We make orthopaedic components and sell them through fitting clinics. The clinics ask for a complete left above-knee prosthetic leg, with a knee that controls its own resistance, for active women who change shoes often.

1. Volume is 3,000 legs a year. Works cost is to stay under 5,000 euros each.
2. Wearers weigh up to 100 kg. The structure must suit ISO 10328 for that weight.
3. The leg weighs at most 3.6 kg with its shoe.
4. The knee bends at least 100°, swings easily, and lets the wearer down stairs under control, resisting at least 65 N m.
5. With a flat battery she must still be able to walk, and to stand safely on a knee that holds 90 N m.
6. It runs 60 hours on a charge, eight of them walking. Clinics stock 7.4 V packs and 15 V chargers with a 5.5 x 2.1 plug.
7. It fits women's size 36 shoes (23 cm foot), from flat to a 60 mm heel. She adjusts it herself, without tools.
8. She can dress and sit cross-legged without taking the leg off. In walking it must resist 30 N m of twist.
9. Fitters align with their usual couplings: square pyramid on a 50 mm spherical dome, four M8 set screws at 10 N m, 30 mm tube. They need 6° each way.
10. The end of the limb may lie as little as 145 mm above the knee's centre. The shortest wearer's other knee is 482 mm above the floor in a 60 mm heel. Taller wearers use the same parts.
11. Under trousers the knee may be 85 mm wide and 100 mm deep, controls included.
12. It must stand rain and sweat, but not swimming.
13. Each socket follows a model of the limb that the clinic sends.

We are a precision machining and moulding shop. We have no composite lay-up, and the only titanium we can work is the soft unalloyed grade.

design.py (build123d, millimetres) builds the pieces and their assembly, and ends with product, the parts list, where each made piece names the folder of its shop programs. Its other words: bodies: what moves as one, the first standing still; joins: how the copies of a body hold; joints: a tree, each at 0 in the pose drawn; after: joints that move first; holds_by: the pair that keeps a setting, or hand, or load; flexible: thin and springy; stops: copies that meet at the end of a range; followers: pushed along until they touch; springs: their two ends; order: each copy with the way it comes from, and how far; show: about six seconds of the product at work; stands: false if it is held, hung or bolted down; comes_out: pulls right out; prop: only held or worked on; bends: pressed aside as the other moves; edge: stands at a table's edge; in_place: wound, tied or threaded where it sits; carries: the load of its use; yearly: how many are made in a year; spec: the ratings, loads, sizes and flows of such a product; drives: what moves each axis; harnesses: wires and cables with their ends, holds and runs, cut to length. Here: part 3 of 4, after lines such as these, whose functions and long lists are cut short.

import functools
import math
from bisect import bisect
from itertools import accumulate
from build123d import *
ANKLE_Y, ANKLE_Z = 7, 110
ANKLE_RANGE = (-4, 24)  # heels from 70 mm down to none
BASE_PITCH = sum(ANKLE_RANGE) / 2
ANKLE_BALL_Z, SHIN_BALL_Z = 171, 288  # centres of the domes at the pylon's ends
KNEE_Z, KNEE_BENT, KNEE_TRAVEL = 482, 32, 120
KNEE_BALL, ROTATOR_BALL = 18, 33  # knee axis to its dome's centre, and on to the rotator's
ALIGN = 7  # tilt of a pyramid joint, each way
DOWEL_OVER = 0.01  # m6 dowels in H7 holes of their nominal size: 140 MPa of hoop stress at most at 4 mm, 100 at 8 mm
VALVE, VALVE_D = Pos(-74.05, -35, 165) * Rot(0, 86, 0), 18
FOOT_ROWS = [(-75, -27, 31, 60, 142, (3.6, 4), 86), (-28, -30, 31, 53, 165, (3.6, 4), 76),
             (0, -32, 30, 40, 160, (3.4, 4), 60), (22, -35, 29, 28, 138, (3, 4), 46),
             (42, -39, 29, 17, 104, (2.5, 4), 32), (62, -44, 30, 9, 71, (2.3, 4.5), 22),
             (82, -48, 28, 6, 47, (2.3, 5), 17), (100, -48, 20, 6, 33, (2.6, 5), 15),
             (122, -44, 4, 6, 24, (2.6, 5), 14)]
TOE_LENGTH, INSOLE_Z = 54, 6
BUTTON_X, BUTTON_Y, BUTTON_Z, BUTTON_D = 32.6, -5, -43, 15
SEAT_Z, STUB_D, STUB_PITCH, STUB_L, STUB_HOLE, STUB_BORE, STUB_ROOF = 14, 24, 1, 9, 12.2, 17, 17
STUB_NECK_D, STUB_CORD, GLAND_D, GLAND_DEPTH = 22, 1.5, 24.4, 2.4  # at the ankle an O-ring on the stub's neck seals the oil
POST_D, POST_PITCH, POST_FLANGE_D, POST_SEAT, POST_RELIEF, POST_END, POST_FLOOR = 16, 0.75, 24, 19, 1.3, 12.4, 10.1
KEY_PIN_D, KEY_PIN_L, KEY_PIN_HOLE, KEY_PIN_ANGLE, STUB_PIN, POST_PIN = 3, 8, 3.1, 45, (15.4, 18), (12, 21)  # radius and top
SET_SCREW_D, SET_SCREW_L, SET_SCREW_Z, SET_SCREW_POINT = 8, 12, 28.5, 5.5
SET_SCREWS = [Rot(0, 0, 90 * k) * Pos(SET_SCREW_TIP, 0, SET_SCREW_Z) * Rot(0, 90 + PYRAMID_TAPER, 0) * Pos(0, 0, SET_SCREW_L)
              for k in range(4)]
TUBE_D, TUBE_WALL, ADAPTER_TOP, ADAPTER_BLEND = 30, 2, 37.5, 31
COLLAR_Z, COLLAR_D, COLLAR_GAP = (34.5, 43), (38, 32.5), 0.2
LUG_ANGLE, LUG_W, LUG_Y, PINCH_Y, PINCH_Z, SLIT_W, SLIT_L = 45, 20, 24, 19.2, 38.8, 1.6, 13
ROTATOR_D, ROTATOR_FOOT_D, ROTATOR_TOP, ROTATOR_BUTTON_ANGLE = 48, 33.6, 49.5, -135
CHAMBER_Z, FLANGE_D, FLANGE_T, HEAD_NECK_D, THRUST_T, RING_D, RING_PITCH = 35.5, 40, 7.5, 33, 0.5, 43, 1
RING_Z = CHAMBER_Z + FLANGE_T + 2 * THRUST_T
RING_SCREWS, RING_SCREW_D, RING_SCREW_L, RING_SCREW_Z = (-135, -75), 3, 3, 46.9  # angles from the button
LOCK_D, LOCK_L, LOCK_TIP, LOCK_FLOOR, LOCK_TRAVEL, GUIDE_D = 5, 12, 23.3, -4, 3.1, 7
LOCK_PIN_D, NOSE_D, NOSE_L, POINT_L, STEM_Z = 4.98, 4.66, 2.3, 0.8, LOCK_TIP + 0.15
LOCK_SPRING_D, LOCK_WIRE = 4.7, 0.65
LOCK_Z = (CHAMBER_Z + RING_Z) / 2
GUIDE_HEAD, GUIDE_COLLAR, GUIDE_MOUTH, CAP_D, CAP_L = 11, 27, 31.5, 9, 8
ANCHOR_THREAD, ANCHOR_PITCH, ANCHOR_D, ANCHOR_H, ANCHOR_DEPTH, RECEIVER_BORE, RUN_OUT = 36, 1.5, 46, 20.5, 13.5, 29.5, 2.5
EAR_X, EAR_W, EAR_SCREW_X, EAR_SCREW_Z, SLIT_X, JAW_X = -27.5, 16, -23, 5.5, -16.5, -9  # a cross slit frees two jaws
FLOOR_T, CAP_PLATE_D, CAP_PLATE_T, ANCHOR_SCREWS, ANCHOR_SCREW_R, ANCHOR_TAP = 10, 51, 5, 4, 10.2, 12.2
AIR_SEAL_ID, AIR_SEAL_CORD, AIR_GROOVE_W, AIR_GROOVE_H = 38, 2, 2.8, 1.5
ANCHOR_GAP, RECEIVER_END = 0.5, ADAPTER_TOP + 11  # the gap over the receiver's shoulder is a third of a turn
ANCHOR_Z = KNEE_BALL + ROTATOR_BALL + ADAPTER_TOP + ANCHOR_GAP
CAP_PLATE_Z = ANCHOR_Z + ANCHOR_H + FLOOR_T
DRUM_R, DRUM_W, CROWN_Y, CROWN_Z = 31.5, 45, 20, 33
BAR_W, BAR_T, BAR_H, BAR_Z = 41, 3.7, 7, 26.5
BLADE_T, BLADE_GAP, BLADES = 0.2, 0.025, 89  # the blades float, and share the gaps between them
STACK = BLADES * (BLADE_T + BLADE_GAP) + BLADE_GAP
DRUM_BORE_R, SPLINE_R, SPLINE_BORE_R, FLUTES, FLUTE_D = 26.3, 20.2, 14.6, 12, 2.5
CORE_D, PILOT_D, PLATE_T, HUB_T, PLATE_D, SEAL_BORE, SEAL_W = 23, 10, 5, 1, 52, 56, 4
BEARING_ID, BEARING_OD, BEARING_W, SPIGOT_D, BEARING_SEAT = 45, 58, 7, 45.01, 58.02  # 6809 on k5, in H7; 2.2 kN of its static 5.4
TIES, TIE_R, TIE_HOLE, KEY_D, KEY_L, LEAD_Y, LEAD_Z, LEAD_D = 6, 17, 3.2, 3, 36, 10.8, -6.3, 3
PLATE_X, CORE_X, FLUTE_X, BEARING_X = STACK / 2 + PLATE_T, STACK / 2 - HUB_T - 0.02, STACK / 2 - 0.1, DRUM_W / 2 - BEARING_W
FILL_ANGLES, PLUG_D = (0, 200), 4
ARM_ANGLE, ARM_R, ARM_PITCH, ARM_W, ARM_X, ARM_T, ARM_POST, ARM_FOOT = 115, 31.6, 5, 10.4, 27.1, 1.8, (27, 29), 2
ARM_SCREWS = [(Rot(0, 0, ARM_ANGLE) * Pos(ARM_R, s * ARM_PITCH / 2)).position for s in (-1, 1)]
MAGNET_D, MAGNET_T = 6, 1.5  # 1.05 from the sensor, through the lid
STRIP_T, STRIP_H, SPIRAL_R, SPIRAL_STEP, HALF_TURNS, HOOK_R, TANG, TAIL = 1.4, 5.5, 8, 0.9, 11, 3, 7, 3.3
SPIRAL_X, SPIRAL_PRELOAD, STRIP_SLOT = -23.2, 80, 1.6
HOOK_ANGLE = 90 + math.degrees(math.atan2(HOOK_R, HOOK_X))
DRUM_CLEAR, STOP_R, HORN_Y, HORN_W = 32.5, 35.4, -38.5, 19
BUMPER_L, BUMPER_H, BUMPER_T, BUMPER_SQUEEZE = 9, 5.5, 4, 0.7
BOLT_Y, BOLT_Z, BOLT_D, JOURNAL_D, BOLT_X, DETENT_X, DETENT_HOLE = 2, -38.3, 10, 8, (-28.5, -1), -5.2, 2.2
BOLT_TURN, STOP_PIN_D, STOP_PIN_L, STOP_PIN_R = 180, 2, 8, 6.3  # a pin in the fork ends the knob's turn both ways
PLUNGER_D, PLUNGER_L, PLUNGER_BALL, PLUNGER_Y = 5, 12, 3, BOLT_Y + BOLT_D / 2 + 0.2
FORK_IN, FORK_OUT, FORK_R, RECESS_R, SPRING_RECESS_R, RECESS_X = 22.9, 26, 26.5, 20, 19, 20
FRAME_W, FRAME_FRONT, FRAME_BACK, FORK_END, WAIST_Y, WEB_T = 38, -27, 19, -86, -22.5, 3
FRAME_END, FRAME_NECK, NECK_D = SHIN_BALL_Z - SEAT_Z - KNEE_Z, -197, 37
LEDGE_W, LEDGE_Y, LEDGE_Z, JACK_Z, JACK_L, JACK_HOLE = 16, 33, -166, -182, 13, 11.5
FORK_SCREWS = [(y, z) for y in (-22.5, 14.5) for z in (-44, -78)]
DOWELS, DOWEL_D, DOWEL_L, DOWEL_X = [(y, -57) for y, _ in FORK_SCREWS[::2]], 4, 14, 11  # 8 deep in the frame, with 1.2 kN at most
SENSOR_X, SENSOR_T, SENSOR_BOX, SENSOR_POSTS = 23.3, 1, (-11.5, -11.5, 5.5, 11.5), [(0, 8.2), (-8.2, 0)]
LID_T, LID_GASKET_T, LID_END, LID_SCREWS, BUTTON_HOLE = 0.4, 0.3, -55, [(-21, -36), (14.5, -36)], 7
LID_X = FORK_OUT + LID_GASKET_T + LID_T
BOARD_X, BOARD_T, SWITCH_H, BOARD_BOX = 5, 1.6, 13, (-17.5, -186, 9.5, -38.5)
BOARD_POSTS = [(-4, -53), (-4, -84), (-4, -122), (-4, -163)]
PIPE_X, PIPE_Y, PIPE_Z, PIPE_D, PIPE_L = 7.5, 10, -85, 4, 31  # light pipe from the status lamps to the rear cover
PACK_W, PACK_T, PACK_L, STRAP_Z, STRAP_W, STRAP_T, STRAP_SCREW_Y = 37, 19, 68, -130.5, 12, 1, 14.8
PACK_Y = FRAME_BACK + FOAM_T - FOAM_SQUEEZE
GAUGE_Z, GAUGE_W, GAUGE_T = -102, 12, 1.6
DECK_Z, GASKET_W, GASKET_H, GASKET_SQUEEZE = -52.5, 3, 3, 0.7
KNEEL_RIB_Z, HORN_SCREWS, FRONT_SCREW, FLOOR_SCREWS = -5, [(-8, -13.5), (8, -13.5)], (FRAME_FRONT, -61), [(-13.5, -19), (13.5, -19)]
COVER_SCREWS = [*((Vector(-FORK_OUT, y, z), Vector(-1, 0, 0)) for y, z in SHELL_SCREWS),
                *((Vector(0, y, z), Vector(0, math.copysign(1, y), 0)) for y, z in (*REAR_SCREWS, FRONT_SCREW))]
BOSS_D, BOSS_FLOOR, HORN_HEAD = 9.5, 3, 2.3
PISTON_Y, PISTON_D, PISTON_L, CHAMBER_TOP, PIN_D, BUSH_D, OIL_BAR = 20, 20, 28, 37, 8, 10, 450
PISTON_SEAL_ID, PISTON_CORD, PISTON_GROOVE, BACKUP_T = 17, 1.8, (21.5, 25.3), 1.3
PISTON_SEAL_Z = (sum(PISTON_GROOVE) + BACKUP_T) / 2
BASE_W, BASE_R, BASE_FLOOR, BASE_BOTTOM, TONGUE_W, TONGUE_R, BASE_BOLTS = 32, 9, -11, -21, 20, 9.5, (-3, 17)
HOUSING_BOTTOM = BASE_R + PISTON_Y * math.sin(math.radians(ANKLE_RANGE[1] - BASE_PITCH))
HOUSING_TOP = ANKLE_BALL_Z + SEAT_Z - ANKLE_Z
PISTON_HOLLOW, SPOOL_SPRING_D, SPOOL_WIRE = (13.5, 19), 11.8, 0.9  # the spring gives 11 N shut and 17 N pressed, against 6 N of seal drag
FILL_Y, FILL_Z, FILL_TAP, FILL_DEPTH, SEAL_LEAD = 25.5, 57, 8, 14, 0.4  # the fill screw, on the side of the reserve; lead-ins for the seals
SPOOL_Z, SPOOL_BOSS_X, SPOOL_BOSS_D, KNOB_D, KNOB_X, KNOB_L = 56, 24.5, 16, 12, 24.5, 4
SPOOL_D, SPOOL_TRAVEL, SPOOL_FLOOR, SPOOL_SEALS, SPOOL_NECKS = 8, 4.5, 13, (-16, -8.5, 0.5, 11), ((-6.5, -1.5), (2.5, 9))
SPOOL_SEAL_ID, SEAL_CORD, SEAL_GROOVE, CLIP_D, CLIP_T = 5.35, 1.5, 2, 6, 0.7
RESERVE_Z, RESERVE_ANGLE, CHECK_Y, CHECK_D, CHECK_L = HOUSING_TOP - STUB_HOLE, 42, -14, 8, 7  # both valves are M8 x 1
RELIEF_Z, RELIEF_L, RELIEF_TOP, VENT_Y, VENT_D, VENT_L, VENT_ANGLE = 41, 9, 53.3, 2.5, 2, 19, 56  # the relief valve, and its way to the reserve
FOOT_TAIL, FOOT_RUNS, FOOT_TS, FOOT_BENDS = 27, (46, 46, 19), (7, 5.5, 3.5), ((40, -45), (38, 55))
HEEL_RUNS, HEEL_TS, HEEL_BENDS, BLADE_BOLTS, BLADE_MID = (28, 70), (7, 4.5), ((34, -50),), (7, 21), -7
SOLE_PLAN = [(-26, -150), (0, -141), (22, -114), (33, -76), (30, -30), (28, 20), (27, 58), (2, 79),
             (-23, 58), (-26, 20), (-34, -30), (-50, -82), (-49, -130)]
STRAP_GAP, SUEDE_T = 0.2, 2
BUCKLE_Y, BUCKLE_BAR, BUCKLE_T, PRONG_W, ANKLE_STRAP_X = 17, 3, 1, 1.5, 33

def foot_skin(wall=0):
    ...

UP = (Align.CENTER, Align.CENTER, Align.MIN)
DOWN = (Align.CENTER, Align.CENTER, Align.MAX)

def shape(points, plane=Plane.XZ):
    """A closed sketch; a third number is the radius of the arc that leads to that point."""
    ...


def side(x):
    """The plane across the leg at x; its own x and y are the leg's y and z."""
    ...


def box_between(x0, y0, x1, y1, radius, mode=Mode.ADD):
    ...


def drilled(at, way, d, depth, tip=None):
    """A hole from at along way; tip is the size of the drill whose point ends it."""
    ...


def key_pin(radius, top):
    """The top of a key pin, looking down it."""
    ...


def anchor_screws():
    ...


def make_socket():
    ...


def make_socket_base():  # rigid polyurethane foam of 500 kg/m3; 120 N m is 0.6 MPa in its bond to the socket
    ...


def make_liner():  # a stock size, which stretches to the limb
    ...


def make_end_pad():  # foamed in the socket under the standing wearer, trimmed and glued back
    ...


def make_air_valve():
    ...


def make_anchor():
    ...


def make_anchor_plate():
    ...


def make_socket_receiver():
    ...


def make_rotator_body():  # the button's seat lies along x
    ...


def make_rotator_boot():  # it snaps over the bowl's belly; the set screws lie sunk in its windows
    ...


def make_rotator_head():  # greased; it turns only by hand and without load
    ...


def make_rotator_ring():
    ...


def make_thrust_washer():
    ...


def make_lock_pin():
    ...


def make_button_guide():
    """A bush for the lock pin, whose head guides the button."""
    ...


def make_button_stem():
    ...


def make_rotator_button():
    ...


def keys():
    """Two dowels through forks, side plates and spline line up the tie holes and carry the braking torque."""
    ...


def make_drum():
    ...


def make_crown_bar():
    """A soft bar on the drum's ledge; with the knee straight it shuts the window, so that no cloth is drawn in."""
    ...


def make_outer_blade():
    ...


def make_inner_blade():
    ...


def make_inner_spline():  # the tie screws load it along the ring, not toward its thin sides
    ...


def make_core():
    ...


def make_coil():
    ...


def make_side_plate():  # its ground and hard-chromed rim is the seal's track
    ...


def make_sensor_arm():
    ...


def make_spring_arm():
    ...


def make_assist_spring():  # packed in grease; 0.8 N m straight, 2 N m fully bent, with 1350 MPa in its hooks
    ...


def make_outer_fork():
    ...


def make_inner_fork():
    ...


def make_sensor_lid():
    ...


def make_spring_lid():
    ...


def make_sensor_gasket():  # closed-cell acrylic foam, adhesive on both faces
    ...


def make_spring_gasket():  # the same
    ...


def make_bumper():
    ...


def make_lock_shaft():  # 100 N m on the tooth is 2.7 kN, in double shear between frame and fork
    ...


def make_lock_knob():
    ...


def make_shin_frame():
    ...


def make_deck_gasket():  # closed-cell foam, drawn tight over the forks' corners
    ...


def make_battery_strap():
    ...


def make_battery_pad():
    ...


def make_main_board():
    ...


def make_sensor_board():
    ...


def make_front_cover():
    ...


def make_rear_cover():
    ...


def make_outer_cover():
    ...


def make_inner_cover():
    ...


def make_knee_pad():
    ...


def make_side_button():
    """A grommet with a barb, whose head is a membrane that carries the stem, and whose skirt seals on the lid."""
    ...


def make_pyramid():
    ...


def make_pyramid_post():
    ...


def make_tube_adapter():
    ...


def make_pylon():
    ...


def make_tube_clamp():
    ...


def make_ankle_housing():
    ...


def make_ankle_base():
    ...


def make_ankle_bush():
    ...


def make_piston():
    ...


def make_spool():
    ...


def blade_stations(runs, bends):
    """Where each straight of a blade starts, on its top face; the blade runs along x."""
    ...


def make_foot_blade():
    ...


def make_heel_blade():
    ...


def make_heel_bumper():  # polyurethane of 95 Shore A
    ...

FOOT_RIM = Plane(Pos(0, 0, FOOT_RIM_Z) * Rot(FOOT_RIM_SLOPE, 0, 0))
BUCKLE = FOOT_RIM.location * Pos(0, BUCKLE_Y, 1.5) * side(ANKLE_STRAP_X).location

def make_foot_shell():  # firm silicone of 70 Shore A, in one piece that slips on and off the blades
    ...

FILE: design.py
def make_sandal():
    insole = [(-160, INSOLE_Z), (-130, INSOLE_Z), *((-r[0], r[3]) for r in FOOT_ROWS[-2:0:-1]), (47, FOOT_ROWS[0][3]), (85, 68)]
    with BuildPart() as upper:
        with Locations(Pos(-10, -89, 38) * Rot(0, 0, 12) * Rot(28, 0, 0)):  # toe strap
            Box(120, 22, 120)
        with BuildSketch(side(0)):  # heel counter
            Polygon((30, 50), (95, 50), (95, 133), (54, 126), (58, 105), (52, 80), align=None)
        extrude(amount=50, both=True)
        add(foot_skin(-STRAP_GAP - SUEDE_T), mode=Mode.INTERSECT)
    with BuildPart() as part:
        with BuildSketch(side(0)):
            with BuildLine():
                top = Spline(*insole)
                low = Spline((-85, 0), (-60, 3), (-38, 12), (4, 35), (30, 46), (85, 58), tangents=((1, 0), (1, 0.2)))
                Polyline(top @ 0, (insole[0][0], 0), low @ 0)
                Line(top @ 1, low @ 1)
            make_face()
        extrude(amount=60, both=True)
        with BuildSketch():
            with BuildLine():
                Spline(*SOLE_PLAN, periodic=True)
            make_face()
        extrude(amount=100, mode=Mode.INTERSECT)
        for z, front, back, wide in ((0, 42, 82, 40), (44, 26, 79, 47), (72, 50, 77, 50)):  # block heel
            with BuildSketch(Plane.XY.offset(z)) as lift:
                with Locations((2, (front + back) / 2)):
                    Rectangle(wide, back - front)
                fillet(lift.vertices().group_by(Axis.Y)[-1], wide / 2 - 2)
        loft(ruled=True)
        add(upper.part)
        with BuildSketch(FOOT_RIM.offset(-5)):  # ankle strap
            box_between(-ANKLE_STRAP_X, -43, ANKLE_STRAP_X, 68, 30)
            offset(amount=-2 * SUEDE_T, mode=Mode.SUBTRACT)
        extrude(amount=13)
        with Locations(BUCKLE):  # loop round the buckle's bar
            Box(9, 12, 2 * (BUCKLE_T + 1))
            Box(BUCKLE_BAR + 0.1, 20, BUCKLE_T + 0.05, align=UP, mode=Mode.SUBTRACT)
            Box(20, PRONG_W + 0.1, BUCKLE_T + 0.05, align=UP, mode=Mode.SUBTRACT)
        add(foot_skin(-STRAP_GAP), mode=Mode.SUBTRACT)
    return part.part


def make_buckle():
    with BuildPart() as part:
        with BuildSketch():
            RectangleRounded(26, 19, 4)
            offset(amount=-BUCKLE_BAR, mode=Mode.SUBTRACT)
            Rectangle(BUCKLE_BAR, 17)
            Rectangle(11, PRONG_W, align=(Align.MAX, Align.CENTER))
        extrude(amount=BUCKLE_T)
    return part.part

# ---------------------------------------------------------------- bought parts
def hex_socket(z, across, depth):
    with BuildSketch(Plane.XY.offset(z)) as sketch:
        RegularPolygon(across / 2, 6, major_radius=False)
    extrude(sketch.sketch, -depth, mode=Mode.SUBTRACT)


def shank(d, length):
    return [(0, -length), (0.4 * d, -length), (d / 2, 0.1 * d - length)]


def make_cap_screw(d, length, head, high, key):
    with BuildPart() as part:
        revolve(shape([*shank(d, length), (d / 2, 0), (head / 2, 0), (head / 2, high - 0.4), (head / 2 - 0.4, high), (0, high)]), Axis.Z)
        hex_socket(high, key, high / 2)
    return part.part


def make_button_screw(d, length):
    head, high, key = {2: (4, 1.6, 1.3), 3: (5.7, 1.65, 2), 4: (7.6, 2.2, 2.5), 6: (10.5, 3.3, 4), 8: (14, 4.4, 5)}[d]
    with BuildPart() as part:
        revolve(shape([*shank(d, length), (d / 2, 0), (head / 2, 0), (head / 2, 0.2 * high), (0.62 * key, high, -0.6 * head), (0, high)]), Axis.Z)
        hex_socket(high, key, 0.6 * high)
    return part.part


def make_countersunk_screw(d, length, key):
    with BuildPart() as part:
        revolve(shape([*shank(d, length), (d / 2, -0.62 * d), (1.12 * d, 0), (0, 0)]), Axis.Z)
        hex_socket(0, key, 0.44 * d)
    return part.part


def make_set_screw(d, length, point):
    with BuildPart() as part:
        Cylinder(d / 2, length, align=DOWN)
        chamfer(part.edges().sort_by(Axis.Z)[0], (d - point) / 2)
        hex_socket(0, d / 2, 0.36 * length)
    return part.part


def make_lock_nut():
    with BuildPart() as part:
        with BuildSketch():
            RegularPolygon(5, 6, major_radius=False, rotation=30)
        extrude(amount=5.2)
        Cylinder(4.5, 7, align=UP)
        Hole(3)
    return part.part


def make_fluid_seal():
    inside, outside = PLATE_D / 2, SEAL_BORE / 2 + 0.02
    with BuildPart() as part:
        revolve(shape([(inside + 0.2, 0.4), (inside - 0.02, 0.8), (inside - 0.02, 1.6), (inside + 0.1, SEAL_W), (outside, SEAL_W), (outside, 0),
                       (outside - 0.5, 0), (outside - 0.5, SEAL_W - 1.2), (inside + 0.6, SEAL_W - 1.2), (inside + 0.6, 0.4)]), Axis.Z)
    return part.part


def make_plunger():
    with BuildPart() as part:
        Cylinder(PLUNGER_D / 2, PLUNGER_L, align=UP)
        hex_socket(PLUNGER_L, 2.5, 2)
        drilled((0, 0, 0), (0, 0, 1), PLUNGER_BALL + 0.05, 4)
    return part.part


def make_plunger_ball():
    with BuildPart() as part:
        Sphere(PLUNGER_BALL / 2)
    return part.part


def make_oil_valve(length):
    with BuildPart() as part:
        Cylinder(CHECK_D / 2, length, align=DOWN)
        hex_socket(0, 4, 2.5)
        drilled((0, 0, -length), (0, 0, 1), 2.5, 2.5)
    return part.part


def make_accumulator():
    with BuildPart() as part:
        Cylinder(STUB_BORE / 2 - 0.1, 11, align=UP)
    return part.part


def make_jack_cap():
    with BuildPart() as part:
        Cylinder(JACK_HOLE / 2 + 0.55, 4, align=UP)
        chamfer(part.edges().sort_by(Axis.Z)[0], 1)
        Box(7, 2, 10, align=UP)
    return part.part


def make_pin(d, length):
    with BuildPart() as part:
        Cylinder(d / 2, length, align=UP)
        chamfer(part.edges().filter_by(GeomType.CIRCLE), min(0.5, length / 12))
    return part.part


def make_ring(inside, outside, length):
    with BuildPart() as part:
        Cylinder(outside / 2, length, align=UP)
        Hole(inside / 2)
    return part.part


def make_lock_spring():
    return make_ring(LOCK_SPRING_D - 2 * LOCK_WIRE, LOCK_SPRING_D, LOCK_TIP - LOCK_L - LOCK_FLOOR)


def make_spool_spring():
    return make_ring(SPOOL_SPRING_D - 2 * SPOOL_WIRE, SPOOL_SPRING_D, KNOB_X - SPOOL_FLOOR)


def make_o_ring(bore, cord):
    with BuildPart() as part:
        Torus((bore + cord) / 2, cord / 2)
    return part.part


def make_e_clip():
    with BuildPart() as part:
        with BuildSketch():
            Circle(6)
            Circle(CLIP_D / 2, mode=Mode.SUBTRACT)
            with Locations((4, 0)):
                Rectangle(8, 5.2, mode=Mode.SUBTRACT)
        extrude(amount=CLIP_T)
    return part.part


def make_battery():
    with BuildPart() as part:
        with BuildSketch():
            SlotOverall(PACK_W, PACK_T)
        extrude(amount=PACK_L)
    return part.part


def make_strain_gauge():
    with BuildPart() as part:
        Box(GAUGE_W, GAUGE_W, GAUGE_T, align=UP)
    return part.part


def make_charge_jack():
    with BuildPart() as part:
        revolve(shape([(0, -JACK_L), (3.25, -JACK_L), (3.25, -8), (4, -8), (4, 0), (5, 0), (5, 2), (2.85, 2), (2.85, -7), (1, -7), (1, 1), (0, 1)]), Axis.Z)
    return part.part


# ---------------------------------------------------------------- places
ANKLE = Pos(0, ANKLE_Y, ANKLE_Z)
BASE = ANKLE * Rot(BASE_PITCH, 0, 0)
FOOT_BLADE = BASE * Pos(0, FOOT_TAIL, BASE_BOTTOM) * Rot(0, 0, -90)
HEEL_BLADE = FOOT_BLADE * blade_stations(FOOT_RUNS, FOOT_BENDS)[1] * Pos(FOOT_RUNS[1], BLADE_MID, -FOOT_TS[1]) * Rot(0, 0, 180)
TOE_TIP = FOOT_BLADE * blade_stations(FOOT_RUNS, FOOT_BENDS)[-1] * Pos(FOOT_RUNS[-1], 0)
HEEL_TIP = HEEL_BLADE * blade_stations(HEEL_RUNS, HEEL_BENDS)[-1] * Pos(HEEL_RUNS[-1], 0)
PISTONS = [ANKLE * Pos(0, s * PISTON_Y, PIN_D / 2 + s * PISTON_Y * math.sin(math.radians(BASE_PITCH))) for s in (-1, 1)]
SPOOL = ANKLE * Pos(0, 0, SPOOL_Z) * side(0).location
ANKLE_DOME = Pos(0, 0, ANKLE_BALL_Z)
CLAMP = ANKLE_DOME * Rot(0, 0, LUG_ANGLE)
SHIN_DOME = Pos(0, 0, SHIN_BALL_Z) * Rot(180, 0, 0)
KNEE = Pos(0, 0, KNEE_Z)
THIGH = KNEE * Rot(-KNEE_BENT, 0, 0)
KNEE_DOME = THIGH * Pos(0, 0, KNEE_BALL)
SOCKET_DOME = KNEE_DOME * Pos(0, 0, ROTATOR_BALL)
DOMES = (ANKLE_DOME, SHIN_DOME, KNEE_DOME, SOCKET_DOME)
ROTATOR = KNEE_DOME * Rot(0, 0, ROTATOR_BUTTON_ANGLE)
LOCK = ROTATOR * Pos(0, 0, LOCK_Z) * Rot(0, 90, 0)
RING_LOCKS = [ROTATOR * Rot(0, 0, angle) * Pos(RING_D / 2 + RING_SCREW_L, 0, RING_SCREW_Z) * Rot(0, 90, 0) for angle in RING_SCREWS]
STATOR, ROTOR = KNEE * side(0).location, THIGH * side(0).location  # z along the knee axis
SPIRAL = STATOR * Pos(0, 0, SPIRAL_X) * Rot(0, 0, 180 * HALF_TURNS - HOOK_ANGLE)
BLADE_PLACES = [Pos(0, 0, BLADE_GAP + k * (BLADE_T + BLADE_GAP) - STACK / 2) for k in range(BLADES)]
SIDES = (-1, 1)
WASHER_T = 1.6
BOLT = STATOR * Pos(BOLT_Y, BOLT_Z)
BALL_Y = BOLT_Y + sum(math.sqrt(d ** 2 - DETENT_HOLE ** 2) / 2 for d in (BOLT_D + 0.2, PLUNGER_BALL))
FILL_PLUGS = [THIGH * Rot(angle - 90, 0, 0) * Pos(0, 0, DRUM_R - 0.3) for angle in FILL_ANGLES]
ANCHOR = THIGH * Pos(0, 0, ANCHOR_Z)


def facing(at, way):
    return Plane(at, z_dir=way).location


def point(place, x=0, y=0, z=0):
    return [round(v, 3) for v in (place * Pos(x, y, z)).position]


def heading(place, x=0, y=0, z=1):
    return [round(v, 6) for v in (place * Pos(x, y, z)).position - place.position]


if __name__ == "__main__":
    set_screw = make_set_screw(SET_SCREW_D, SET_SCREW_L, SET_SCREW_POINT)
    pyramid, piston, side_plate, pinch_screw = make_pyramid(), make_piston(), make_side_plate(), make_cap_screw(5, 16, 8.5, 5, 4)
    outer_blade, inner_blade, thrust_washer, tube_adapter = make_outer_blade(), make_inner_blade(), make_thrust_washer(), make_tube_adapter()
    cover_screw, board_screw, tie_screw = make_button_screw(3, 8), make_button_screw(2, 6), make_cap_screw(3, 40, 5.5, 3, 2.5)
    fork_screw, arm_screw, post = make_countersunk_screw(4, 16, 2.5), make_countersunk_screw(2, 6, 1.3), make_pyramid_post()
    assembly = Compound(children=[
        Location() * make_foot_shell(),  # Foot shell-1
        Location() * make_sandal(),  # Sandal-1
        BUCKLE * make_buckle(),  # Sandal buckle-1
        FOOT_BLADE * make_foot_blade(),  # Foot blade-1
        HEEL_BLADE * make_heel_blade(),  # Heel blade-1
        *[HEEL_BLADE * Pos(x, 0, z) * make_ring(6.4, 12, WASHER_T) for z in (-HEEL_TS[0] - WASHER_T, FOOT_TS[1]) for x in BLADE_BOLTS],  # Blade washer
        *[HEEL_BLADE * Pos(x, 0, -HEEL_TS[0] - WASHER_T) * Rot(180, 0, 0) * make_button_screw(6, 25) for x in BLADE_BOLTS],  # Blade bolt
        *[HEEL_BLADE * Pos(x, 0, FOOT_TS[1] + WASHER_T) * make_lock_nut() for x in BLADE_BOLTS],  # Blade nut
        BASE * make_ankle_base(),  # Ankle base-1
        *[BASE * facing((0, y, BASE_BOTTOM - FOOT_TS[0]), (0, 0, -1)) * make_ring(8.4, 16, WASHER_T) for y in BASE_BOLTS],  # Base washer
        *[BASE * facing((0, y, BASE_BOTTOM - FOOT_TS[0] - WASHER_T), (0, 0, -1)) * make_button_screw(8, 18) for y in BASE_BOLTS],  # Base bolt
        BASE * Pos(0, BASE_BOLTS[1], BASE_BOTTOM - FOOT_TS[0]) * Rot(180, 0, 0) * make_heel_bumper(),  # Heel bumper-1
        *[BASE * facing((-BASE_W / 2, y, 0), (1, 0, 0)) * make_pin(PIN_D + DOWEL_OVER, BASE_W) for y in (-PISTON_Y, PISTON_Y, 0)],  # Ankle pin
        ANKLE * make_ankle_housing(),  # Ankle housing-1
        ANKLE * side(0).location * make_ankle_bush(),  # Ankle bush-1
        ANKLE * facing((0, FILL_Y, FILL_Z), (0, 1, 0)) * make_ring(4.2, 8, 1),  # Fill washer-1
        ANKLE * facing((0, FILL_Y + 1, FILL_Z), (0, 1, 0)) * make_button_screw(4, 6),  # Fill screw-1
        *[place * piston for place in PISTONS],  # Piston
        *[place * Pos(0, 0, PISTON_SEAL_Z) * make_o_ring(PISTON_SEAL_ID, PISTON_CORD) for place in PISTONS],  # Piston seal
        *[place * Pos(0, 0, PISTON_GROOVE[0]) * make_ring(PISTON_SEAL_ID, PISTON_D - 0.04, BACKUP_T) for place in PISTONS],  # Back-up ring
        ANKLE * Pos(0, CHECK_Y, RESERVE_Z) * make_oil_valve(CHECK_L),  # Check valve-1
        ANKLE * facing((0, PISTON_Y, RELIEF_Z), (0, 0, -1)) * make_oil_valve(RELIEF_L),  # Relief valve-1
        ANKLE_DOME * Pos(0, 0, SEAT_Z - (GLAND_DEPTH + SEAL_LEAD) / 2) * make_o_ring(STUB_NECK_D, STUB_CORD),  # Reserve seal-1
        ANKLE_DOME * Pos(0, 0, STUB_ROOF) * Rot(180, 0, 0) * make_accumulator(),  # Accumulator-1
        SPOOL * make_spool(),  # Spool-1
        *[SPOOL * Pos(0, 0, x) * make_o_ring(SPOOL_SEAL_ID, SEAL_CORD) for x in SPOOL_SEALS],  # Spool seal
        SPOOL * Pos(0, 0, SPOOL_FLOOR) * make_spool_spring(),  # Spool spring-1
        SPOOL * Pos(0, 0, -SPOOL_BOSS_X - CLIP_T) * make_e_clip(),  # Spool clip-1
        *[place * pyramid for place in DOMES[:2]],  # Pyramid
        *[place * post for place in DOMES[2:]],  # Pyramid post
        *[dome * key_pin(*pin) * make_pin(KEY_PIN_D, KEY_PIN_L) for dome, pin in zip(DOMES, (STUB_PIN, STUB_PIN, POST_PIN, POST_PIN))],  # Key pin
        *[dome * place * set_screw for dome in DOMES for place in SET_SCREWS],  # Set screw
        CLAMP * make_tube_clamp(),  # Tube clamp-1
        CLAMP * facing((LUG_W / 2, PINCH_Y, PINCH_Z), (1, 0, 0)) * pinch_screw,  # Pinch screw-1
        ANKLE_DOME * Pos(0, 0, ADAPTER_TOP) * make_pylon(),  # Pylon-1
        *[place * tube_adapter for place in (SHIN_DOME, ANKLE_DOME)],  # Tube adapter
        KNEE * make_shin_frame(),  # Shin frame-1
        KNEE * make_inner_fork(),  # Inner fork-1
        KNEE * make_outer_fork(),  # Outer fork-1
        *[KNEE * facing((s * FORK_OUT, y, z), (s, 0, 0)) * fork_screw for s in SIDES for y, z in FORK_SCREWS],  # Fork screw
        *[KNEE * facing((s * DOWEL_X, y, z), (s, 0, 0)) * make_pin(DOWEL_D + DOWEL_OVER, DOWEL_L) for s in SIDES for y, z in DOWELS],  # Fork dowel
        STATOR * Pos(0, 0, FORK_OUT) * make_sensor_gasket(),  # Sensor gasket-1
        STATOR * Pos(0, 0, LID_X - LID_T) * make_sensor_lid(),  # Sensor lid-1
        STATOR * Pos(0, 0, LID_T - LID_X) * make_spring_gasket(),  # Spring gasket-1
        STATOR * Pos(0, 0, -LID_X) * make_spring_lid(),  # Spring lid-1
        *[KNEE * facing((s * LID_X, y, z), (s, 0, 0)) * board_screw for s in SIDES for y, z in LID_SCREWS],  # Lid screw
        BOLT * Pos(STOP_PIN_R, 0, BOLT_X[0]) * make_pin(STOP_PIN_D, STOP_PIN_L),  # Stop pin-1
        KNEE * Pos((FRAME_W - BUMPER_L) / 2, (HORN_Y - DRUM_CLEAR) / 2, BUMPER_SQUEEZE - BUMPER_T) * make_bumper(),  # Bumper-1
        BOLT * make_lock_shaft(),  # Lock shaft-1
        BOLT * make_lock_knob(),  # Lock knob-1
        BOLT * facing((0, 0, BOLT_X[0] - BOSS_FLOOR), (0, 0, -1)) * cover_screw,  # Knob screw-1
        KNEE * facing((DETENT_X, PLUNGER_Y, BOLT_Z), (0, 1, 0)) * make_plunger(),  # Detent plunger-1
        KNEE * Pos(DETENT_X, BALL_Y, BOLT_Z) * make_plunger_ball(),  # Detent ball-1
        STATOR * make_core(),  # Core-1
        STATOR * make_coil(),  # Coil-1
        STATOR * Pos(LEAD_Y, LEAD_Z, CORE_X) * make_ring(2.4, LEAD_D, 11),  # Lead grommet-1
        STATOR * make_inner_spline(),  # Inner spline-1
        *[STATOR * Rot(turn, 0, 0) * Pos(0, 0, STACK / 2) * side_plate for turn in (180, 0)],  # Side plate
        *[ROTOR * Rot(turn, 0, 0) * Pos(0, 0, FLUTE_X) * make_fluid_seal() for turn in (180, 0)],  # Fluid seal
        *[place * make_set_screw(PLUG_D, 4, 2.5) for place in FILL_PLUGS],  # Fluid plug
        *[STATOR * Pos(0, 0, -KEY_L / 2) * place * make_pin(KEY_D, KEY_L) for place in keys()],  # Spline dowel
        *[ROTOR * Rot(0, 0, 360 / FLUTES) * place * outer_blade for place in BLADE_PLACES[::2]],  # Outer blade
        *[STATOR * place * inner_blade for place in BLADE_PLACES[1::2]],  # Inner blade
        *[STATOR * Pos(0, 0, RECESS_X) * place * tie_screw for place in PolarLocations(TIE_R, TIES)],  # Tie screw
        *[STATOR * Pos(0, 0, x) * make_ring(BEARING_ID, BEARING_ID + 6.4, BEARING_W) for x in (-DRUM_W / 2, BEARING_X)],  # Bearing inner ring
        *[ROTOR * Pos(0, 0, x) * make_ring(BEARING_ID + 6.5, BEARING_OD, BEARING_W) for x in (-DRUM_W / 2, BEARING_X)],  # Bearing outer ring
        THIGH * make_drum(),  # Drum-1
        THIGH * Pos(0, -CROWN_Y, BAR_Z + BAR_H / 2) * Rot(90, 0, 0) * make_crown_bar(),  # Crown bar-1
        ROTOR * Rot(0, 0, ARM_ANGLE) * make_sensor_arm(),  # Sensor arm-1
        ROTOR * Rot(0, 0, ARM_ANGLE) * make_spring_arm(),  # Spring arm-1
        *[THIGH * facing((s * (DRUM_W / 2 + ARM_FOOT), p.X, p.Y), (s, 0, 0)) * arm_screw for s in SIDES for p in ARM_SCREWS],  # Arm screw
        ROTOR * Pos(0, 0, ARM_X) * make_pin(MAGNET_D, MAGNET_T),  # Magnet-1
        SPIRAL * make_assist_spring(),  # Assist spring-1
        STATOR * Pos(0, 0, SENSOR_X) * make_sensor_board(),  # Sensor board-1
        STATOR * Pos(0, 0, BOARD_X) * make_main_board(),  # Main board-1
        *[STATOR * Pos(y, z, BOARD_X + BOARD_T) * board_screw for y, z in BOARD_POSTS],  # Board screw
        *[STATOR * Pos(y, z, SENSOR_X + SENSOR_T) * board_screw for y, z in SENSOR_POSTS],  # Sensor screw
        *[KNEE * facing((0, y, GAUGE_Z), (0, y, 0)) * make_strain_gauge() for y in (WAIST_Y, FRAME_BACK)],  # Strain gauge
        KNEE * Pos(0, FRAME_BACK, STRAP_Z) * Rot(-90, 0, 0) * make_battery_pad(),  # Battery pad-1
        KNEE * Pos(0, PACK_Y + PACK_T / 2, STRAP_Z - PACK_L / 2) * make_battery(),  # Battery-1
        KNEE * Pos(0, 0, STRAP_Z) * make_battery_strap(),  # Battery strap-1
        *[KNEE * facing((s * (FRAME_W / 2 + STRAP_T), STRAP_SCREW_Y, STRAP_Z), (s, 0, 0)) * cover_screw for s in SIDES],  # Strap screw
        KNEE * facing((0, LEDGE_Y, JACK_Z), (0, 1, 0)) * make_charge_jack(),  # Charge jack-1
        KNEE * facing((0, LEDGE_Y + 2, JACK_Z), (0, 1, 0)) * make_jack_cap(),  # Jack cap-1
        KNEE * Pos(0, 0, DECK_Z - GASKET_H / 2) * make_deck_gasket(),  # Deck gasket-1
        KNEE * make_outer_cover(),  # Outer cover-1
        KNEE * make_inner_cover(),  # Inner cover-1
        KNEE * make_front_cover(),  # Front cover-1
        *[KNEE * facing((x, HORN_Y - HORN_HEAD, z), (0, -1, 0)) * arm_screw for x, z in HORN_SCREWS],  # Horn screw
        *[KNEE * facing((x, y, FRAME_NECK - BOSS_FLOOR), (0, 0, -1)) * cover_screw for x, y in FLOOR_SCREWS],  # Floor screw
        KNEE * make_rear_cover(),  # Rear cover-1
        KNEE * facing((PIPE_X, PIPE_Y, PIPE_Z), (0, 1, 0)) * make_pin(PIPE_D, PIPE_L),  # Light pipe-1
        *[KNEE * facing(at + way * BOSS_FLOOR, way) * cover_screw for at, way in COVER_SCREWS],  # Cover screw
        KNEE * make_knee_pad(),  # Knee pad-1
        STATOR * Pos(BUTTON_Y, BUTTON_Z, BUTTON_X) * make_side_button(),  # Side button-1
        ROTATOR * make_rotator_body(),  # Rotator body-1
        ROTATOR * make_rotator_boot(),  # Rotator boot-1
        *[KNEE_DOME * Pos(0, 0, z) * thrust_washer for z in (CHAMBER_Z, RING_Z - THRUST_T)],  # Thrust washer
        KNEE_DOME * Pos(0, 0, RING_Z) * make_rotator_ring(),  # Rotator ring-1
        *[place * make_set_screw(RING_SCREW_D, RING_SCREW_L, 2) for place in RING_LOCKS],  # Ring screw
        LOCK * make_button_guide(),  # Button guide-1
        LOCK * Pos(0, 0, STEM_Z) * make_button_stem(),  # Button stem-1
        LOCK * Pos(0, 0, GUIDE_COLLAR + LOCK_TRAVEL) * make_rotator_button(),  # Rotator button-1
        LOCK * Pos(0, 0, LOCK_TIP) * make_lock_pin(),  # Lock pin-1
        LOCK * Pos(0, 0, LOCK_FLOOR) * make_lock_spring(),  # Lock spring-1
        SOCKET_DOME * make_rotator_head(),  # Rotator head-1
        SOCKET_DOME * make_socket_receiver(),  # Socket receiver-1
        ANCHOR * make_anchor(),  # Anchor-1
        ANCHOR * facing((EAR_SCREW_X, EAR_W / 2, EAR_SCREW_Z), (0, 1, 0)) * pinch_screw,  # Pinch screw-2
        THIGH * Pos(0, 0, CAP_PLATE_Z) * make_anchor_plate(),  # Anchor plate-1
        THIGH * Pos(0, 0, CAP_PLATE_Z - AIR_GROOVE_H / 2) * make_o_ring(AIR_SEAL_ID, AIR_SEAL_CORD),  # Socket seal-1
        *[ANCHOR * Pos(0, 0, ANCHOR_DEPTH) * place * Rot(180, 0, 0) * make_countersunk_screw(6, 16, 4) for place in anchor_screws()],  # Anchor screw
        THIGH * make_socket(),  # Socket-1
        THIGH * make_socket_base(),  # Socket base-1
        THIGH * make_liner(),  # Liner-1
        THIGH * make_end_pad(),  # End pad-1
        THIGH * VALVE * make_air_valve(),  # Air valve-1
    ])


# ---------------------------------------------------------------- product
def copies(name, first, last):
    return [f"{name}-{k}" for k in range(first, last + 1)]


def made(material, finish, *names, **more):
    return {n: {"folder": n.lower().replace(" ", "_"), "material": material, "finish": finish, **more} for n in names}


def thread(male, d, pitch, start, end):
    return [{"male": male, "d": d, "pitch": pitch, "from": list(start), "to": list(end)}]


def post_thread(centre_z):
    return thread(False, POST_D, POST_PITCH, (0, 0, centre_z + POST_SEAT), (0, 0, centre_z + POST_END - 1))


def set_screw_threads():
    """The four tapped holes of a bought receiver, from outside in."""
    return [tapped for place in SET_SCREWS for tapped in thread(False, SET_SCREW_D, 1.25, point(place), point(place, z=-6.3))]


def put(names, way=None, travel=40):
    return {"put": [names] if isinstance(names, str) else names, **({"from": way, "travel": travel} if way else {})}


def set_screw_steps(k):
    return [put(f"Set screw-{4 * k + i + 1}", heading(DOMES[k] * place), 15) for i, place in enumerate(SET_SCREWS)]


def alignment(name, on, moves, receiver, pyramid_copy):
    k = ALIGNMENTS.index(name)
    back, out = 4 * 360, 12 * 360
    screws = [{"name": f"{name} screw {i + 1}", "type": "screw", "on": receiver, "moves": f"{name} screw {i + 1}", "pitch": 1.25,
               "at": point(DOMES[k] * place), "axis": heading(DOMES[k] * place), "range": [0, out], "comes_out": True}
              for i, place in enumerate(SET_SCREWS)]
    return [{"name": f"{name} alignment", "type": "ball", "on": on, "moves": moves, "at": point(DOMES[k]), "axis": heading(DOMES[k]),
             "range": {"tilt": [-ALIGN, ALIGN], "lean": [-ALIGN, ALIGN], "turn": [-1, 1]}, "after": {j["name"]: back for j in screws},
             "holds_by": [f"Set screw-{4 * k + 1}", pyramid_copy], "lifts_off": True}, *screws]


def plug(ref, **more):
    return {"board": "Main board-1", "ref": ref, **more}


def lead(copy, at, out):
    return {"on": copy, "by": "lead", "at": point(KNEE, *at), "out": out}


def stuck(by, copy, at, along):
    return {"by": by, "on": copy, "at": point(KNEE, *at), "along": along}


def wires(end, size, *cores, first=1):
    """From an end's pins in turn to the main board's, which start at first."""
    return [[net, f"{end}.{k + 1}", f"main.{k + first}", f"{size} PTFE {colour}", amps] for k, (net, colour, amps) in enumerate(cores)]


ALLOY = "aluminium 7075-T6"
STEEL = "stainless steel 420"
OUT, IN, BACK, FRONT, ABOVE, BELOW = [1, 0, 0], [-1, 0, 0], [0, 1, 0], [0, -1, 0], [0, 0, 1], [0, 0, -1]
BEARING = "stainless thin-section ball bearing S6809-2RS 45x58x7, with contact seals"
PLUNGER = "stainless ball plunger M5x12, 8 to 14 N"
CARBON_FOOT = "low-profile carbon laminate foot spring set, size 23, for 100 kg, to ISO 10328"
ALIGNMENTS = ("pylon", "shin", "rotator", "socket")
PYRAMID_SEATS = {"Pyramid-1": "Ankle housing-1", "Pyramid-2": "Shin frame-1", "Pyramid post-1": "Drum-1", "Pyramid post-2": "Rotator head-1"}
SANDAL = "block-heel sandal, size 36"

product = {
    "name": "Above-knee prosthetic leg with magnetic-fluid knee",
    "yearly": 3000,
    "pieces": {
        **made("PETG", "#c3c8cc paint", "Socket"),
        **made("foam", "#c3c8cc plastic", "Socket base"),
        **made("PC-ABS", "#c9ccce paint", "Front cover", "Rear cover", "Outer cover", "Inner cover"),
        **made("silicone", "#e0b195 plastic", "Foot shell"),
        **made("PC-ABS", "#4d555a plastic", "Lock knob"),
        **made("silicone", "#4a5355 plastic", "Rotator boot"),
        **made("TPU", "#c5ccd6 plastic", "Crown bar"),
        **made("rubber EPDM", "#4d555a plastic", "Knee pad"),
        **made("rubber EPDM", "black rubber", "Side button"),
        **made("TPU", "black rubber", "Bumper"),
        **made("foam", "black rubber", "Battery pad", "Deck gasket", "Sensor gasket", "Spring gasket"),
        **made(ALLOY, "aluminium", "Anchor", threads=thread(False, ANCHOR_THREAD, ANCHOR_PITCH, (0, 0, 0), (0, 0, ANCHOR_DEPTH - RUN_OUT))),
        "Socket receiver": {"bought": "socket receiver of Ti-6Al-4V, to drawing", "finish": "#8d9294 anodised", "grams": 69,
                            "threads": [*thread(True, ANCHOR_THREAD, ANCHOR_PITCH, (0, 0, ADAPTER_TOP + RUN_OUT), (0, 0, RECEIVER_END)),
                                        *set_screw_threads()]},
        "Pyramid": {"bought": "screw-in pyramid of Ti-6Al-4V, to drawing", "finish": "#8d9294 anodised", "grams": 46.6,
                    "threads": thread(True, STUB_D, STUB_PITCH, (0, 0, SEAT_Z - STUB_L), (0, 0, SEAT_Z - GLAND_DEPTH))},
        "Pyramid post": {"bought": "pyramid post of Ti-6Al-4V, to drawing", "finish": "#8d9294 anodised", "grams": 21.9,
                         "threads": thread(True, POST_D, POST_PITCH, (0, 0, POST_END), (0, 0, POST_SEAT - POST_RELIEF))},
        "Tube adapter": {"bought": "tube adapter of Ti-6Al-4V, to drawing", "finish": "#8d9294 anodised", "grams": 59.1,
                         "threads": set_screw_threads()},
        **made(ALLOY, "#8d9294 anodised", "Rotator head", threads=post_thread(0)),
        **made(ALLOY, "#1c1d20 anodised", "Drum", threads=post_thread(KNEE_BALL)),
        **made(STEEL, "blackened steel", "Rotator body", threads=thread(False, RING_D, RING_PITCH, (0, 0, RING_Z + 1.6), (0, 0, ROTATOR_TOP))),
        **made(ALLOY, "#4a5355 anodised", "Rotator ring", threads=thread(True, RING_D, RING_PITCH, (0, 0, 0), (0, 0, ROTATOR_TOP - RING_Z))),
        **made(ALLOY, "#9aa5ad anodised", "Rotator button"),
        **made("stainless steel 303", "stainless steel", "Button stem", "Spool", "Lock shaft"),
        **made("brass C360", "nickel", "Button guide"),
        **made("stainless steel 304", "stainless steel", "Lock spring", "Spool spring"),

        **made(ALLOY, "#1c1d20 anodised", "Ankle base", "Sensor arm", "Spring arm", "Outer fork", "Inner fork"),
        **made("spring steel", "steel", "Outer blade", "Inner blade"),
        **made("mild steel S235", "steel", "Core", "Side plate"),
        **made(ALLOY, "aluminium", "Inner spline", "Pylon", "Anchor plate"),
        **made(ALLOY, "aluminium", "Shin frame", threads=thread(False, STUB_D, STUB_PITCH, (0, 0, FRAME_END), (0, 0, FRAME_END + STUB_L + 1.5))),
        **made("aluminium 5052-H32", "aluminium", "Battery strap"),
        **made("aluminium 5052-H32", "#1c1d20 anodised", "Sensor lid", "Spring lid"),
        **made("FR4", "green", "Main board", "Sensor board"),
        **made(ALLOY, "#3f464a anodised", "Ankle housing",
               threads=thread(False, STUB_D, STUB_PITCH, (0, -ANKLE_Y, HOUSING_TOP - GLAND_DEPTH), (0, -ANKLE_Y, HOUSING_TOP - STUB_L - 1.5))),
        **made("phosphor bronze", "bronze", "Ankle bush", "Thrust washer"),
        **made(STEEL, "stainless steel", "Piston", "Lock pin", "Tube clamp", "Assist spring"),
        **made("TPU", "black rubber", "Heel bumper"),
        "Foot blade": {"bought": CARBON_FOOT, "material": "carbon fibre", "finish": "black plastic", "grams": 62},
        "Heel blade": {"bought": CARBON_FOOT, "material": "carbon fibre", "finish": "black plastic", "grams": 37},
        "Sandal": {"bought": SANDAL, "material": "leather", "finish": "#16181a plastic", "grams": 190, "prop": True},
        "Sandal buckle": {"bought": SANDAL, "material": "brass", "finish": "#e6cfb0 paint", "grams": 1.7, "prop": True},
        "Air valve": {"bought": "one-way socket expulsion valve 18 mm", "material": "ABS", "finish": "white plastic", "grams": 6},
        "Liner": {"bought": "roll-on silicone thigh liner with three sealing lips, stock size 45", "material": "silicone", "finish": "#d9dcdc plastic", "grams": 230},
        "End pad": {"bought": "two-part silicone foam kit for a socket's end pad", "material": "foam", "finish": "#d9dcdc plastic", "grams": 25},
        "Light pipe": {"bought": "round acrylic light pipe 4x31", "material": "acrylic", "finish": "clear", "grams": 0.46},
        "Coil": {"bought": "self-bonded copper coil, 210 turns of 0.45 mm, 1.85 ohm 2.7 A, with 92 C thermal fuse, thermistor and leads",
                 "material": "copper", "finish": "copper", "grams": 24.5},
        "Lead grommet": {"bought": "silicone sleeve grommet 2.4x3x11", "material": "silicone", "finish": "black rubber", "grams": 0.04},
        "Bearing inner ring": {"bought": BEARING, "material": STEEL, "finish": "stainless steel", "grams": 19},
        "Bearing outer ring": {"bought": BEARING, "material": STEEL, "finish": "stainless steel", "grams": 21},
        "Battery": {"bought": "Li-ion battery pack 2S 18650, 7.4 V 3500 mAh, with protection circuit and thermistor", "finish": "blue plastic", "grams": 100},
        "Strain gauge": {"bought": "potted full-bridge strain gauge 1 kohm, with leads", "finish": "#b8742a plastic", "grams": 0.5},
        "Charge jack": {"bought": "JACK 5.5x2.1"},
        "Magnet": {"bought": "NdFeB N42 disc magnet 6x1.5, magnetised across its diameter, epoxy-coated", "finish": "black paint", "grams": 0.32},
        "Jack cap": {"bought": "silicone sealing plug 11.5 with pull tab", "material": "silicone", "finish": "black rubber", "grams": 0.6},
        "Fluid seal": {"bought": "spring-energised PTFE rotary lip seal 52x56x4, light spring", "material": "PTFE", "finish": "black plastic", "grams": 2},
        "Fluid plug": {"bought": "ISO4026 M4x4"},  # set in thread sealant
        "Detent plunger": {"bought": PLUNGER, "material": "stainless steel 303", "finish": "stainless steel", "grams": 1.3,
                           "threads": thread(True, PLUNGER_D, 0.8, (0, 0, 0), (0, 0, PLUNGER_L))},
        "Detent ball": {"bought": PLUNGER, "material": "stainless steel 420", "finish": "stainless steel", "grams": 0.11},
        "Socket seal": {"bought": "ORING 38x2"},
        "Reserve seal": {"bought": "ORING 22x1.5"},
        "Piston seal": {"bought": "ORING 17x1.8"},
        "Back-up ring": {"bought": "split PTFE back-up ring 17x20x1.3", "material": "PTFE", "finish": "white plastic", "grams": 0.2, "flexible": True},
        "Spool seal": {"bought": "PTFE-capped O-ring seal for an 8 mm bore, 450 bar", "material": "rubber NBR", "finish": "black rubber", "grams": 0.05},
        "Check valve": {"bought": "screw-in ball check valve M8x1, 500 bar, its thread coated with sealant", "material": "stainless steel 303",
                        "finish": "stainless steel", "grams": 2.3, "threads": thread(True, CHECK_D, 1, (0, 0, 0), (0, 0, -CHECK_L))},
        "Relief valve": {"bought": "screw-in thermal relief valve M8x1 with restrictor, 500 bar, set to open at 30 MPa within 5%, its thread coated with sealant",
                         "material": "stainless steel 303", "finish": "stainless steel", "grams": 3,
                         "threads": thread(True, CHECK_D, 1, (0, 0, 0), (0, 0, -RELIEF_L))},
        "Accumulator": {"bought": "closed-cell nitrile foam damper accumulator 18x14", "material": "foam", "finish": "black rubber", "grams": 0.7},
        "Spool clip": {"bought": "DIN6799 6"},
        "Ankle pin": {"bought": "hardened stainless dowel pin ISO 8734 C1 8x32", "material": STEEL, "finish": "stainless steel", "grams": 12.4},
        "Fork dowel": {"bought": "hardened stainless dowel pin ISO 8734 C1 4x14", "material": STEEL, "finish": "stainless steel", "grams": 1.35},
        "Key pin": {"bought": "hardened stainless dowel pin ISO 8734 C1 3x8", "material": STEEL, "finish": "stainless steel", "grams": 0.43},
        "Stop pin": {"bought": "hardened stainless dowel pin ISO 8734 C1 2x8", "material": STEEL, "finish": "stainless steel", "grams": 0.19},
        "Spline dowel": {"bought": "hardened dowel pin DIN 6325 3x36", "material": "bearing steel 100Cr6", "finish": "steel", "grams": 2},
        "Set screw": {"bought": "ISO4026 M8x12"},
        "Pinch screw": {"bought": "ISO4762 M5x16"},
        "Anchor screw": {"bought": "ISO10642 M6x16"},
        "Ring screw": {"bought": "stainless brass-tipped set screw M3x3", "material": "stainless steel 303", "finish": "stainless steel", "grams": 0.13,
                       "threads": thread(True, RING_SCREW_D, 0.5, (0, 0, 0), (0, 0, -RING_SCREW_L))},
        "Blade bolt": {"bought": "ISO7380 M6x25"},
        "Blade nut": {"bought": "ISO7040 M6"},
        "Blade washer": {"bought": "ISO7089 M6"},
        "Base washer": {"bought": "ISO7089 M8"},
        "Fill screw": {"bought": "ISO7380 M4x6"},
        "Fill washer": {"bought": "copper sealing washer DIN 7603 4x8x1", "material": "copper", "finish": "copper", "grams": 0.3},
        "Base bolt": {"bought": "ISO7380 M8x18"},
        "Fork screw": {"bought": "ISO10642 M4x16"},
        # The tie screws join both poles, so they are A4-80, which leads no flux past the blades. All other socket screws with a head are class 10.9.
        "Tie screw": {"bought": "ISO4762 M3x40", "material": "stainless steel 316", "finish": "stainless steel"},
        "Arm screw": {"bought": "ISO10642 M2x6"},
        "Board screw": {"bought": "ISO7045 M2x6"},
        "Sensor screw": {"bought": "ISO7045 M2x6"},
        "Lid screw": {"bought": "ISO7045 M2x6"},
        "Strap screw": {"bought": "ISO7380 M3x8"},
        "Knob screw": {"bought": "ISO7380 M3x8"},
        "Cover screw": {"bought": "ISO7380 M3x8"},
        "Floor screw": {"bought": "ISO7380 M3x8"},
        "Horn screw": {"bought": "ISO10642 M2x6"},
    },
    "bodies": {
        "foot": ["Ankle base-1"],
        "ankle": ["Ankle housing-1", "Ankle bush-1", "Pyramid-1", "Spool spring-1", "Fill washer-1", "Fill screw-1",
                  "Check valve-1", "Relief valve-1", "Accumulator-1", "Reserve seal-1", "Key pin-1"],
        "front piston": ["Piston-1", "Piston seal-1", "Back-up ring-1"],
        "rear piston": ["Piston-2", "Piston seal-2", "Back-up ring-2"],
        "spool": ["Spool-1", "Spool clip-1", *copies("Spool seal", 1, 4)],
        "lower adapter": ["Tube adapter-2"],
        "pylon": ["Pylon-1", "Tube adapter-1", "Tube clamp-1", "Pinch screw-1"],
        "shin": ["Shin frame-1", "Battery pad-1", "Pyramid-2", "Inner fork-1", "Outer fork-1",
                 *copies("Fork screw", 1, 8), *copies("Fork dowel", 1, 4), "Bumper-1", "Detent plunger-1", "Deck gasket-1", "Jack cap-1",
                 "Key pin-2", "Stop pin-1", "Light pipe-1", "Sensor lid-1", "Sensor gasket-1", "Spring lid-1", "Spring gasket-1", *copies("Lid screw", 1, 4),
                 "Core-1", "Coil-1", "Lead grommet-1", "Inner spline-1", *copies("Side plate", 1, 2), *copies("Spline dowel", 1, 2),
                 *copies("Inner blade", 1, BLADES // 2), *copies("Tie screw", 1, TIES), *copies("Bearing inner ring", 1, 2),
                 "Assist spring-1", "Sensor board-1", "Main board-1", *copies("Board screw", 1, 4), *copies("Sensor screw", 1, 2),
                 *copies("Strain gauge", 1, 2), "Battery-1", "Battery strap-1", *copies("Strap screw", 1, 2), "Charge jack-1",
                 "Front cover-1", "Rear cover-1", "Outer cover-1", "Inner cover-1", *copies("Cover screw", 1, 5), *copies("Horn screw", 1, 2),
                 *copies("Floor screw", 1, 2), "Knee pad-1", "Side button-1"],
        "drum": ["Drum-1", "Crown bar-1", "Pyramid post-1", "Key pin-3", *copies("Outer blade", 1, BLADES // 2 + 1), *copies("Bearing outer ring", 1, 2), "Sensor arm-1",
                 "Spring arm-1", *copies("Arm screw", 1, 4), "Magnet-1", *copies("Fluid seal", 1, 2), *copies("Fluid plug", 1, 2)],
        "knee lock": ["Lock shaft-1", "Lock knob-1", "Knob screw-1"],
        "detent": ["Detent ball-1"],
        "rotator": ["Rotator body-1", "Rotator boot-1", "Rotator ring-1", *copies("Ring screw", 1, 2), *copies("Thrust washer", 1, 2), "Button guide-1"],
        "rotator button": ["Button stem-1", "Rotator button-1"],
        "thigh": ["Socket-1", "Socket base-1", "Liner-1", "End pad-1", "Air valve-1", "Anchor-1", "Pinch screw-2", "Anchor plate-1", "Socket seal-1",
                  *copies("Anchor screw", 1, ANCHOR_SCREWS)],
        "socket receiver": ["Socket receiver-1"],
        "rotator head": ["Rotator head-1", "Pyramid post-2", "Key pin-4", "Lock spring-1"],
        "lock pin": ["Lock pin-1"],
        **{f"{name} screw {i}": [f"Set screw-{4 * k + i}"] for k, name in enumerate(ALIGNMENTS) for i in range(1, 5)},
    },
    "joins": [
        # Press fits also take retaining compound
        *[[f"Ankle pin-{k}", "Ankle base-1", "press"] for k in (1, 2, 3)],
        ["Ankle bush-1", "Ankle housing-1", "press"],
        ["Heel bumper-1", "Foot blade-1", "glue"],
        ["Tube clamp-1", "Pylon-1", "clamp"], ["Tube adapter-1", "Pylon-1", "glue"],  # retaining compound
        ["Bearing inner ring-1", "Inner fork-1", "press"], ["Bearing inner ring-2", "Outer fork-1", "press"],
        *[[f"Bearing outer ring-{k}", "Drum-1", "glue"] for k in (1, 2)],  # they slide in by hand, with retaining compound
        *[[f"Fluid seal-{k}", "Drum-1", "press"] for k in (1, 2)],
        *[[dowel, "Shin frame-1", "press"] for dowel in copies("Fork dowel", 1, 4)],
        *[[f"Spline dowel-{k}", "Inner spline-1", "glue"] for k in (1, 2)], ["Stop pin-1", "Inner fork-1", "glue"],  # retaining compound
        *[[f"{name} gasket-1", face, "glue"] for name, fork_copy in (("Sensor", "Outer fork-1"), ("Spring", "Inner fork-1"))
          for face in (fork_copy, f"{name} lid-1")],
        ["Light pipe-1", "Rear cover-1", "glue"],
        ["Jack cap-1", "Rear cover-1", "press"],
        ["Accumulator-1", "Pyramid-1", "glue"], ["Bumper-1", "Shin frame-1", "glue"], ["Deck gasket-1", "Shin frame-1", "glue"],
        *[[f"Strain gauge-{k}", "Shin frame-1", "glue"] for k in (1, 2)],
        ["Coil-1", "Core-1", "glue"], ["Lead grommet-1", "Side plate-2", "glue"], ["Magnet-1", "Sensor arm-1", "glue"],
        ["Battery pad-1", "Shin frame-1", "glue"],  # the strap presses the pack into this foam
        *[["Inner spline-1", f"Side plate-{k}", "glue"] for k in (1, 2)],  # flange sealant keeps the fluid from the screw and lead holes
        ["Knee pad-1", "Front cover-1", "glue"], ["Side button-1", "Outer cover-1", "snap"], ["Crown bar-1", "Drum-1", "glue"],
        ["Rotator boot-1", "Rotator body-1", "snap"],
        ["Button guide-1", "Rotator body-1", "press"], ["Rotator button-1", "Button stem-1", "glue"],
        *[[copy, "Socket-1", "glue"] for copy in ("Air valve-1", "Socket base-1")],
        *[[copy, "Socket base-1", "glue"] for copy in ("Anchor-1", "Anchor plate-1", "End pad-1")],
        *[["Liner-1", seat, "rests"] for seat in ("Socket-1", "End pad-1")],  # when worn, suction below its lips holds it
        ["Foot shell-1", "Sandal-1", "rests"],  # the sandal's straps hold it on
        # Pyramids, posts and their key pins are set in high-strength threadlocker; screws into metal take the medium grade.
        *[[copy, seat, "glue"] for k, (pyramid_copy, seat) in enumerate(PYRAMID_SEATS.items()) for copy in (pyramid_copy, f"Key pin-{k + 1}")],
    ],
    # No axis has a motor: the wearer swings the knee, and the controller only sets how hard its fluid brake resists.
    "drives": [],
    "joints": [
        {"name": "heel button", "type": "slide", "on": "ankle", "moves": "spool", "at": point(SPOOL), "axis": IN, "range": [0, SPOOL_TRAVEL]},
        # Shut-in oil holds the ankle through both pistons
        {"name": "ankle", "type": "hinge", "on": "foot", "moves": "ankle", "at": point(ANKLE), "axis": OUT, "range": list(ANKLE_RANGE),
         "after": {"heel button": SPOOL_TRAVEL}, "holds_by": ["Piston-2", "Ankle pin-2"]},
        *[{"name": name, "type": "slide", "on": "ankle", "moves": name, "at": point(place, z=PISTON_SEAL_Z), "axis": ABOVE,
           "range": [round(ANKLE_Z + PIN_D / 2 + s * (HOUSING_BOTTOM - BASE_R) - place.position.Z, 2) for s in SIDES]}
          for name, place in zip(("front piston", "rear piston"), PISTONS)],
        *alignment("pylon", "ankle", "lower adapter", "lower adapter", "Pyramid-1"),
        # The pinch screw is slackened first; at 7 N m it holds 60 N m. It has no joint of its own
        {"name": "toe-out", "type": "hinge", "on": "lower adapter", "moves": "pylon", "at": point(ANKLE_DOME, z=COLLAR_Z[1]), "axis": ABOVE,
         "holds_by": ["Pylon-1", "Tube adapter-2"]},
        *alignment("shin", "pylon", "shin", "pylon", "Pyramid-2"),
        # The wearer moves the knee against the fluid brake, and without current it swings
        {"name": "knee", "type": "hinge", "on": "shin", "moves": "drum", "at": point(KNEE), "axis": IN,
         "range": [-KNEE_BENT, KNEE_TRAVEL - KNEE_BENT], "holds_by": "load"},
        {"name": "knee lock", "type": "hinge", "on": "shin", "moves": "knee lock", "at": point(BOLT, z=-FORK_IN), "axis": OUT, "range": [0, BOLT_TURN],
         "after": {"knee": -KNEE_BENT}, "holds_by": ["Detent ball-1", "Lock shaft-1"]},
        {"name": "detent", "type": "slide", "on": "shin", "moves": "detent", "at": point(KNEE, DETENT_X, BALL_Y, BOLT_Z), "axis": BACK, "range": [-0.2, 0.9]},
        *alignment("rotator", "drum", "rotator", "rotator", "Pyramid post-1"),
        {"name": "rotator button", "type": "slide", "on": "rotator", "moves": "rotator button", "at": point(LOCK, z=GUIDE_COLLAR),
         "axis": heading(LOCK, z=-1), "range": [0, LOCK_TRAVEL]},
        {"name": "rotator", "type": "hinge", "on": "rotator", "moves": "rotator head", "at": point(KNEE_DOME, z=LOCK_Z), "axis": heading(THIGH),
         "after": {"rotator button": LOCK_TRAVEL}, "holds_by": ["Lock pin-1", "Button guide-1"]},
        {"name": "lock pin", "type": "slide", "on": "rotator head", "moves": "lock pin", "at": point(LOCK, z=LOCK_TIP - LOCK_L / 2),
         "axis": heading(LOCK, z=-1), "range": [0, LOCK_TRAVEL + 0.5]},
        *alignment("socket", "rotator head", "socket receiver", "socket receiver", "Pyramid post-2"),
        # This sets the knee's axis across the line of walking. The pinch screw is slackened first, and has no joint of its own
        {"name": "socket turn", "type": "screw", "on": "socket receiver", "moves": "thigh", "at": point(ANCHOR, z=EAR_SCREW_Z), "axis": heading(THIGH),
         "pitch": ANCHOR_PITCH, "range": [-360 * ANCHOR_GAP / ANCHOR_PITCH, 8 * 360], "comes_out": True, "holds_by": ["Anchor-1", "Socket receiver-1"]},
    ],
    "stops": [
        *[{"joint": "knee", "at": end - KNEE_BENT, "between": ["Drum-1", "Shin frame-1"]} for end in (0, KNEE_TRAVEL)],
        *[{"joint": "ankle", "at": end, "between": ["Ankle housing-1", "Ankle base-1"]} for end in ANKLE_RANGE],
        *[{"joint": "knee lock", "at": end, "between": ["Lock knob-1", "Stop pin-1"]} for end in (0, BOLT_TURN)],
        {"joint": "heel button", "at": 0, "between": ["Spool clip-1", "Ankle housing-1"]},
        {"joint": "heel button", "at": SPOOL_TRAVEL, "between": ["Spool-1", "Ankle housing-1"]},
        {"joint": "rotator button", "at": 0, "between": ["Button stem-1", "Button guide-1"]},
        {"joint": "rotator button", "at": LOCK_TRAVEL, "between": ["Rotator button-1", "Button guide-1"]},
    ],
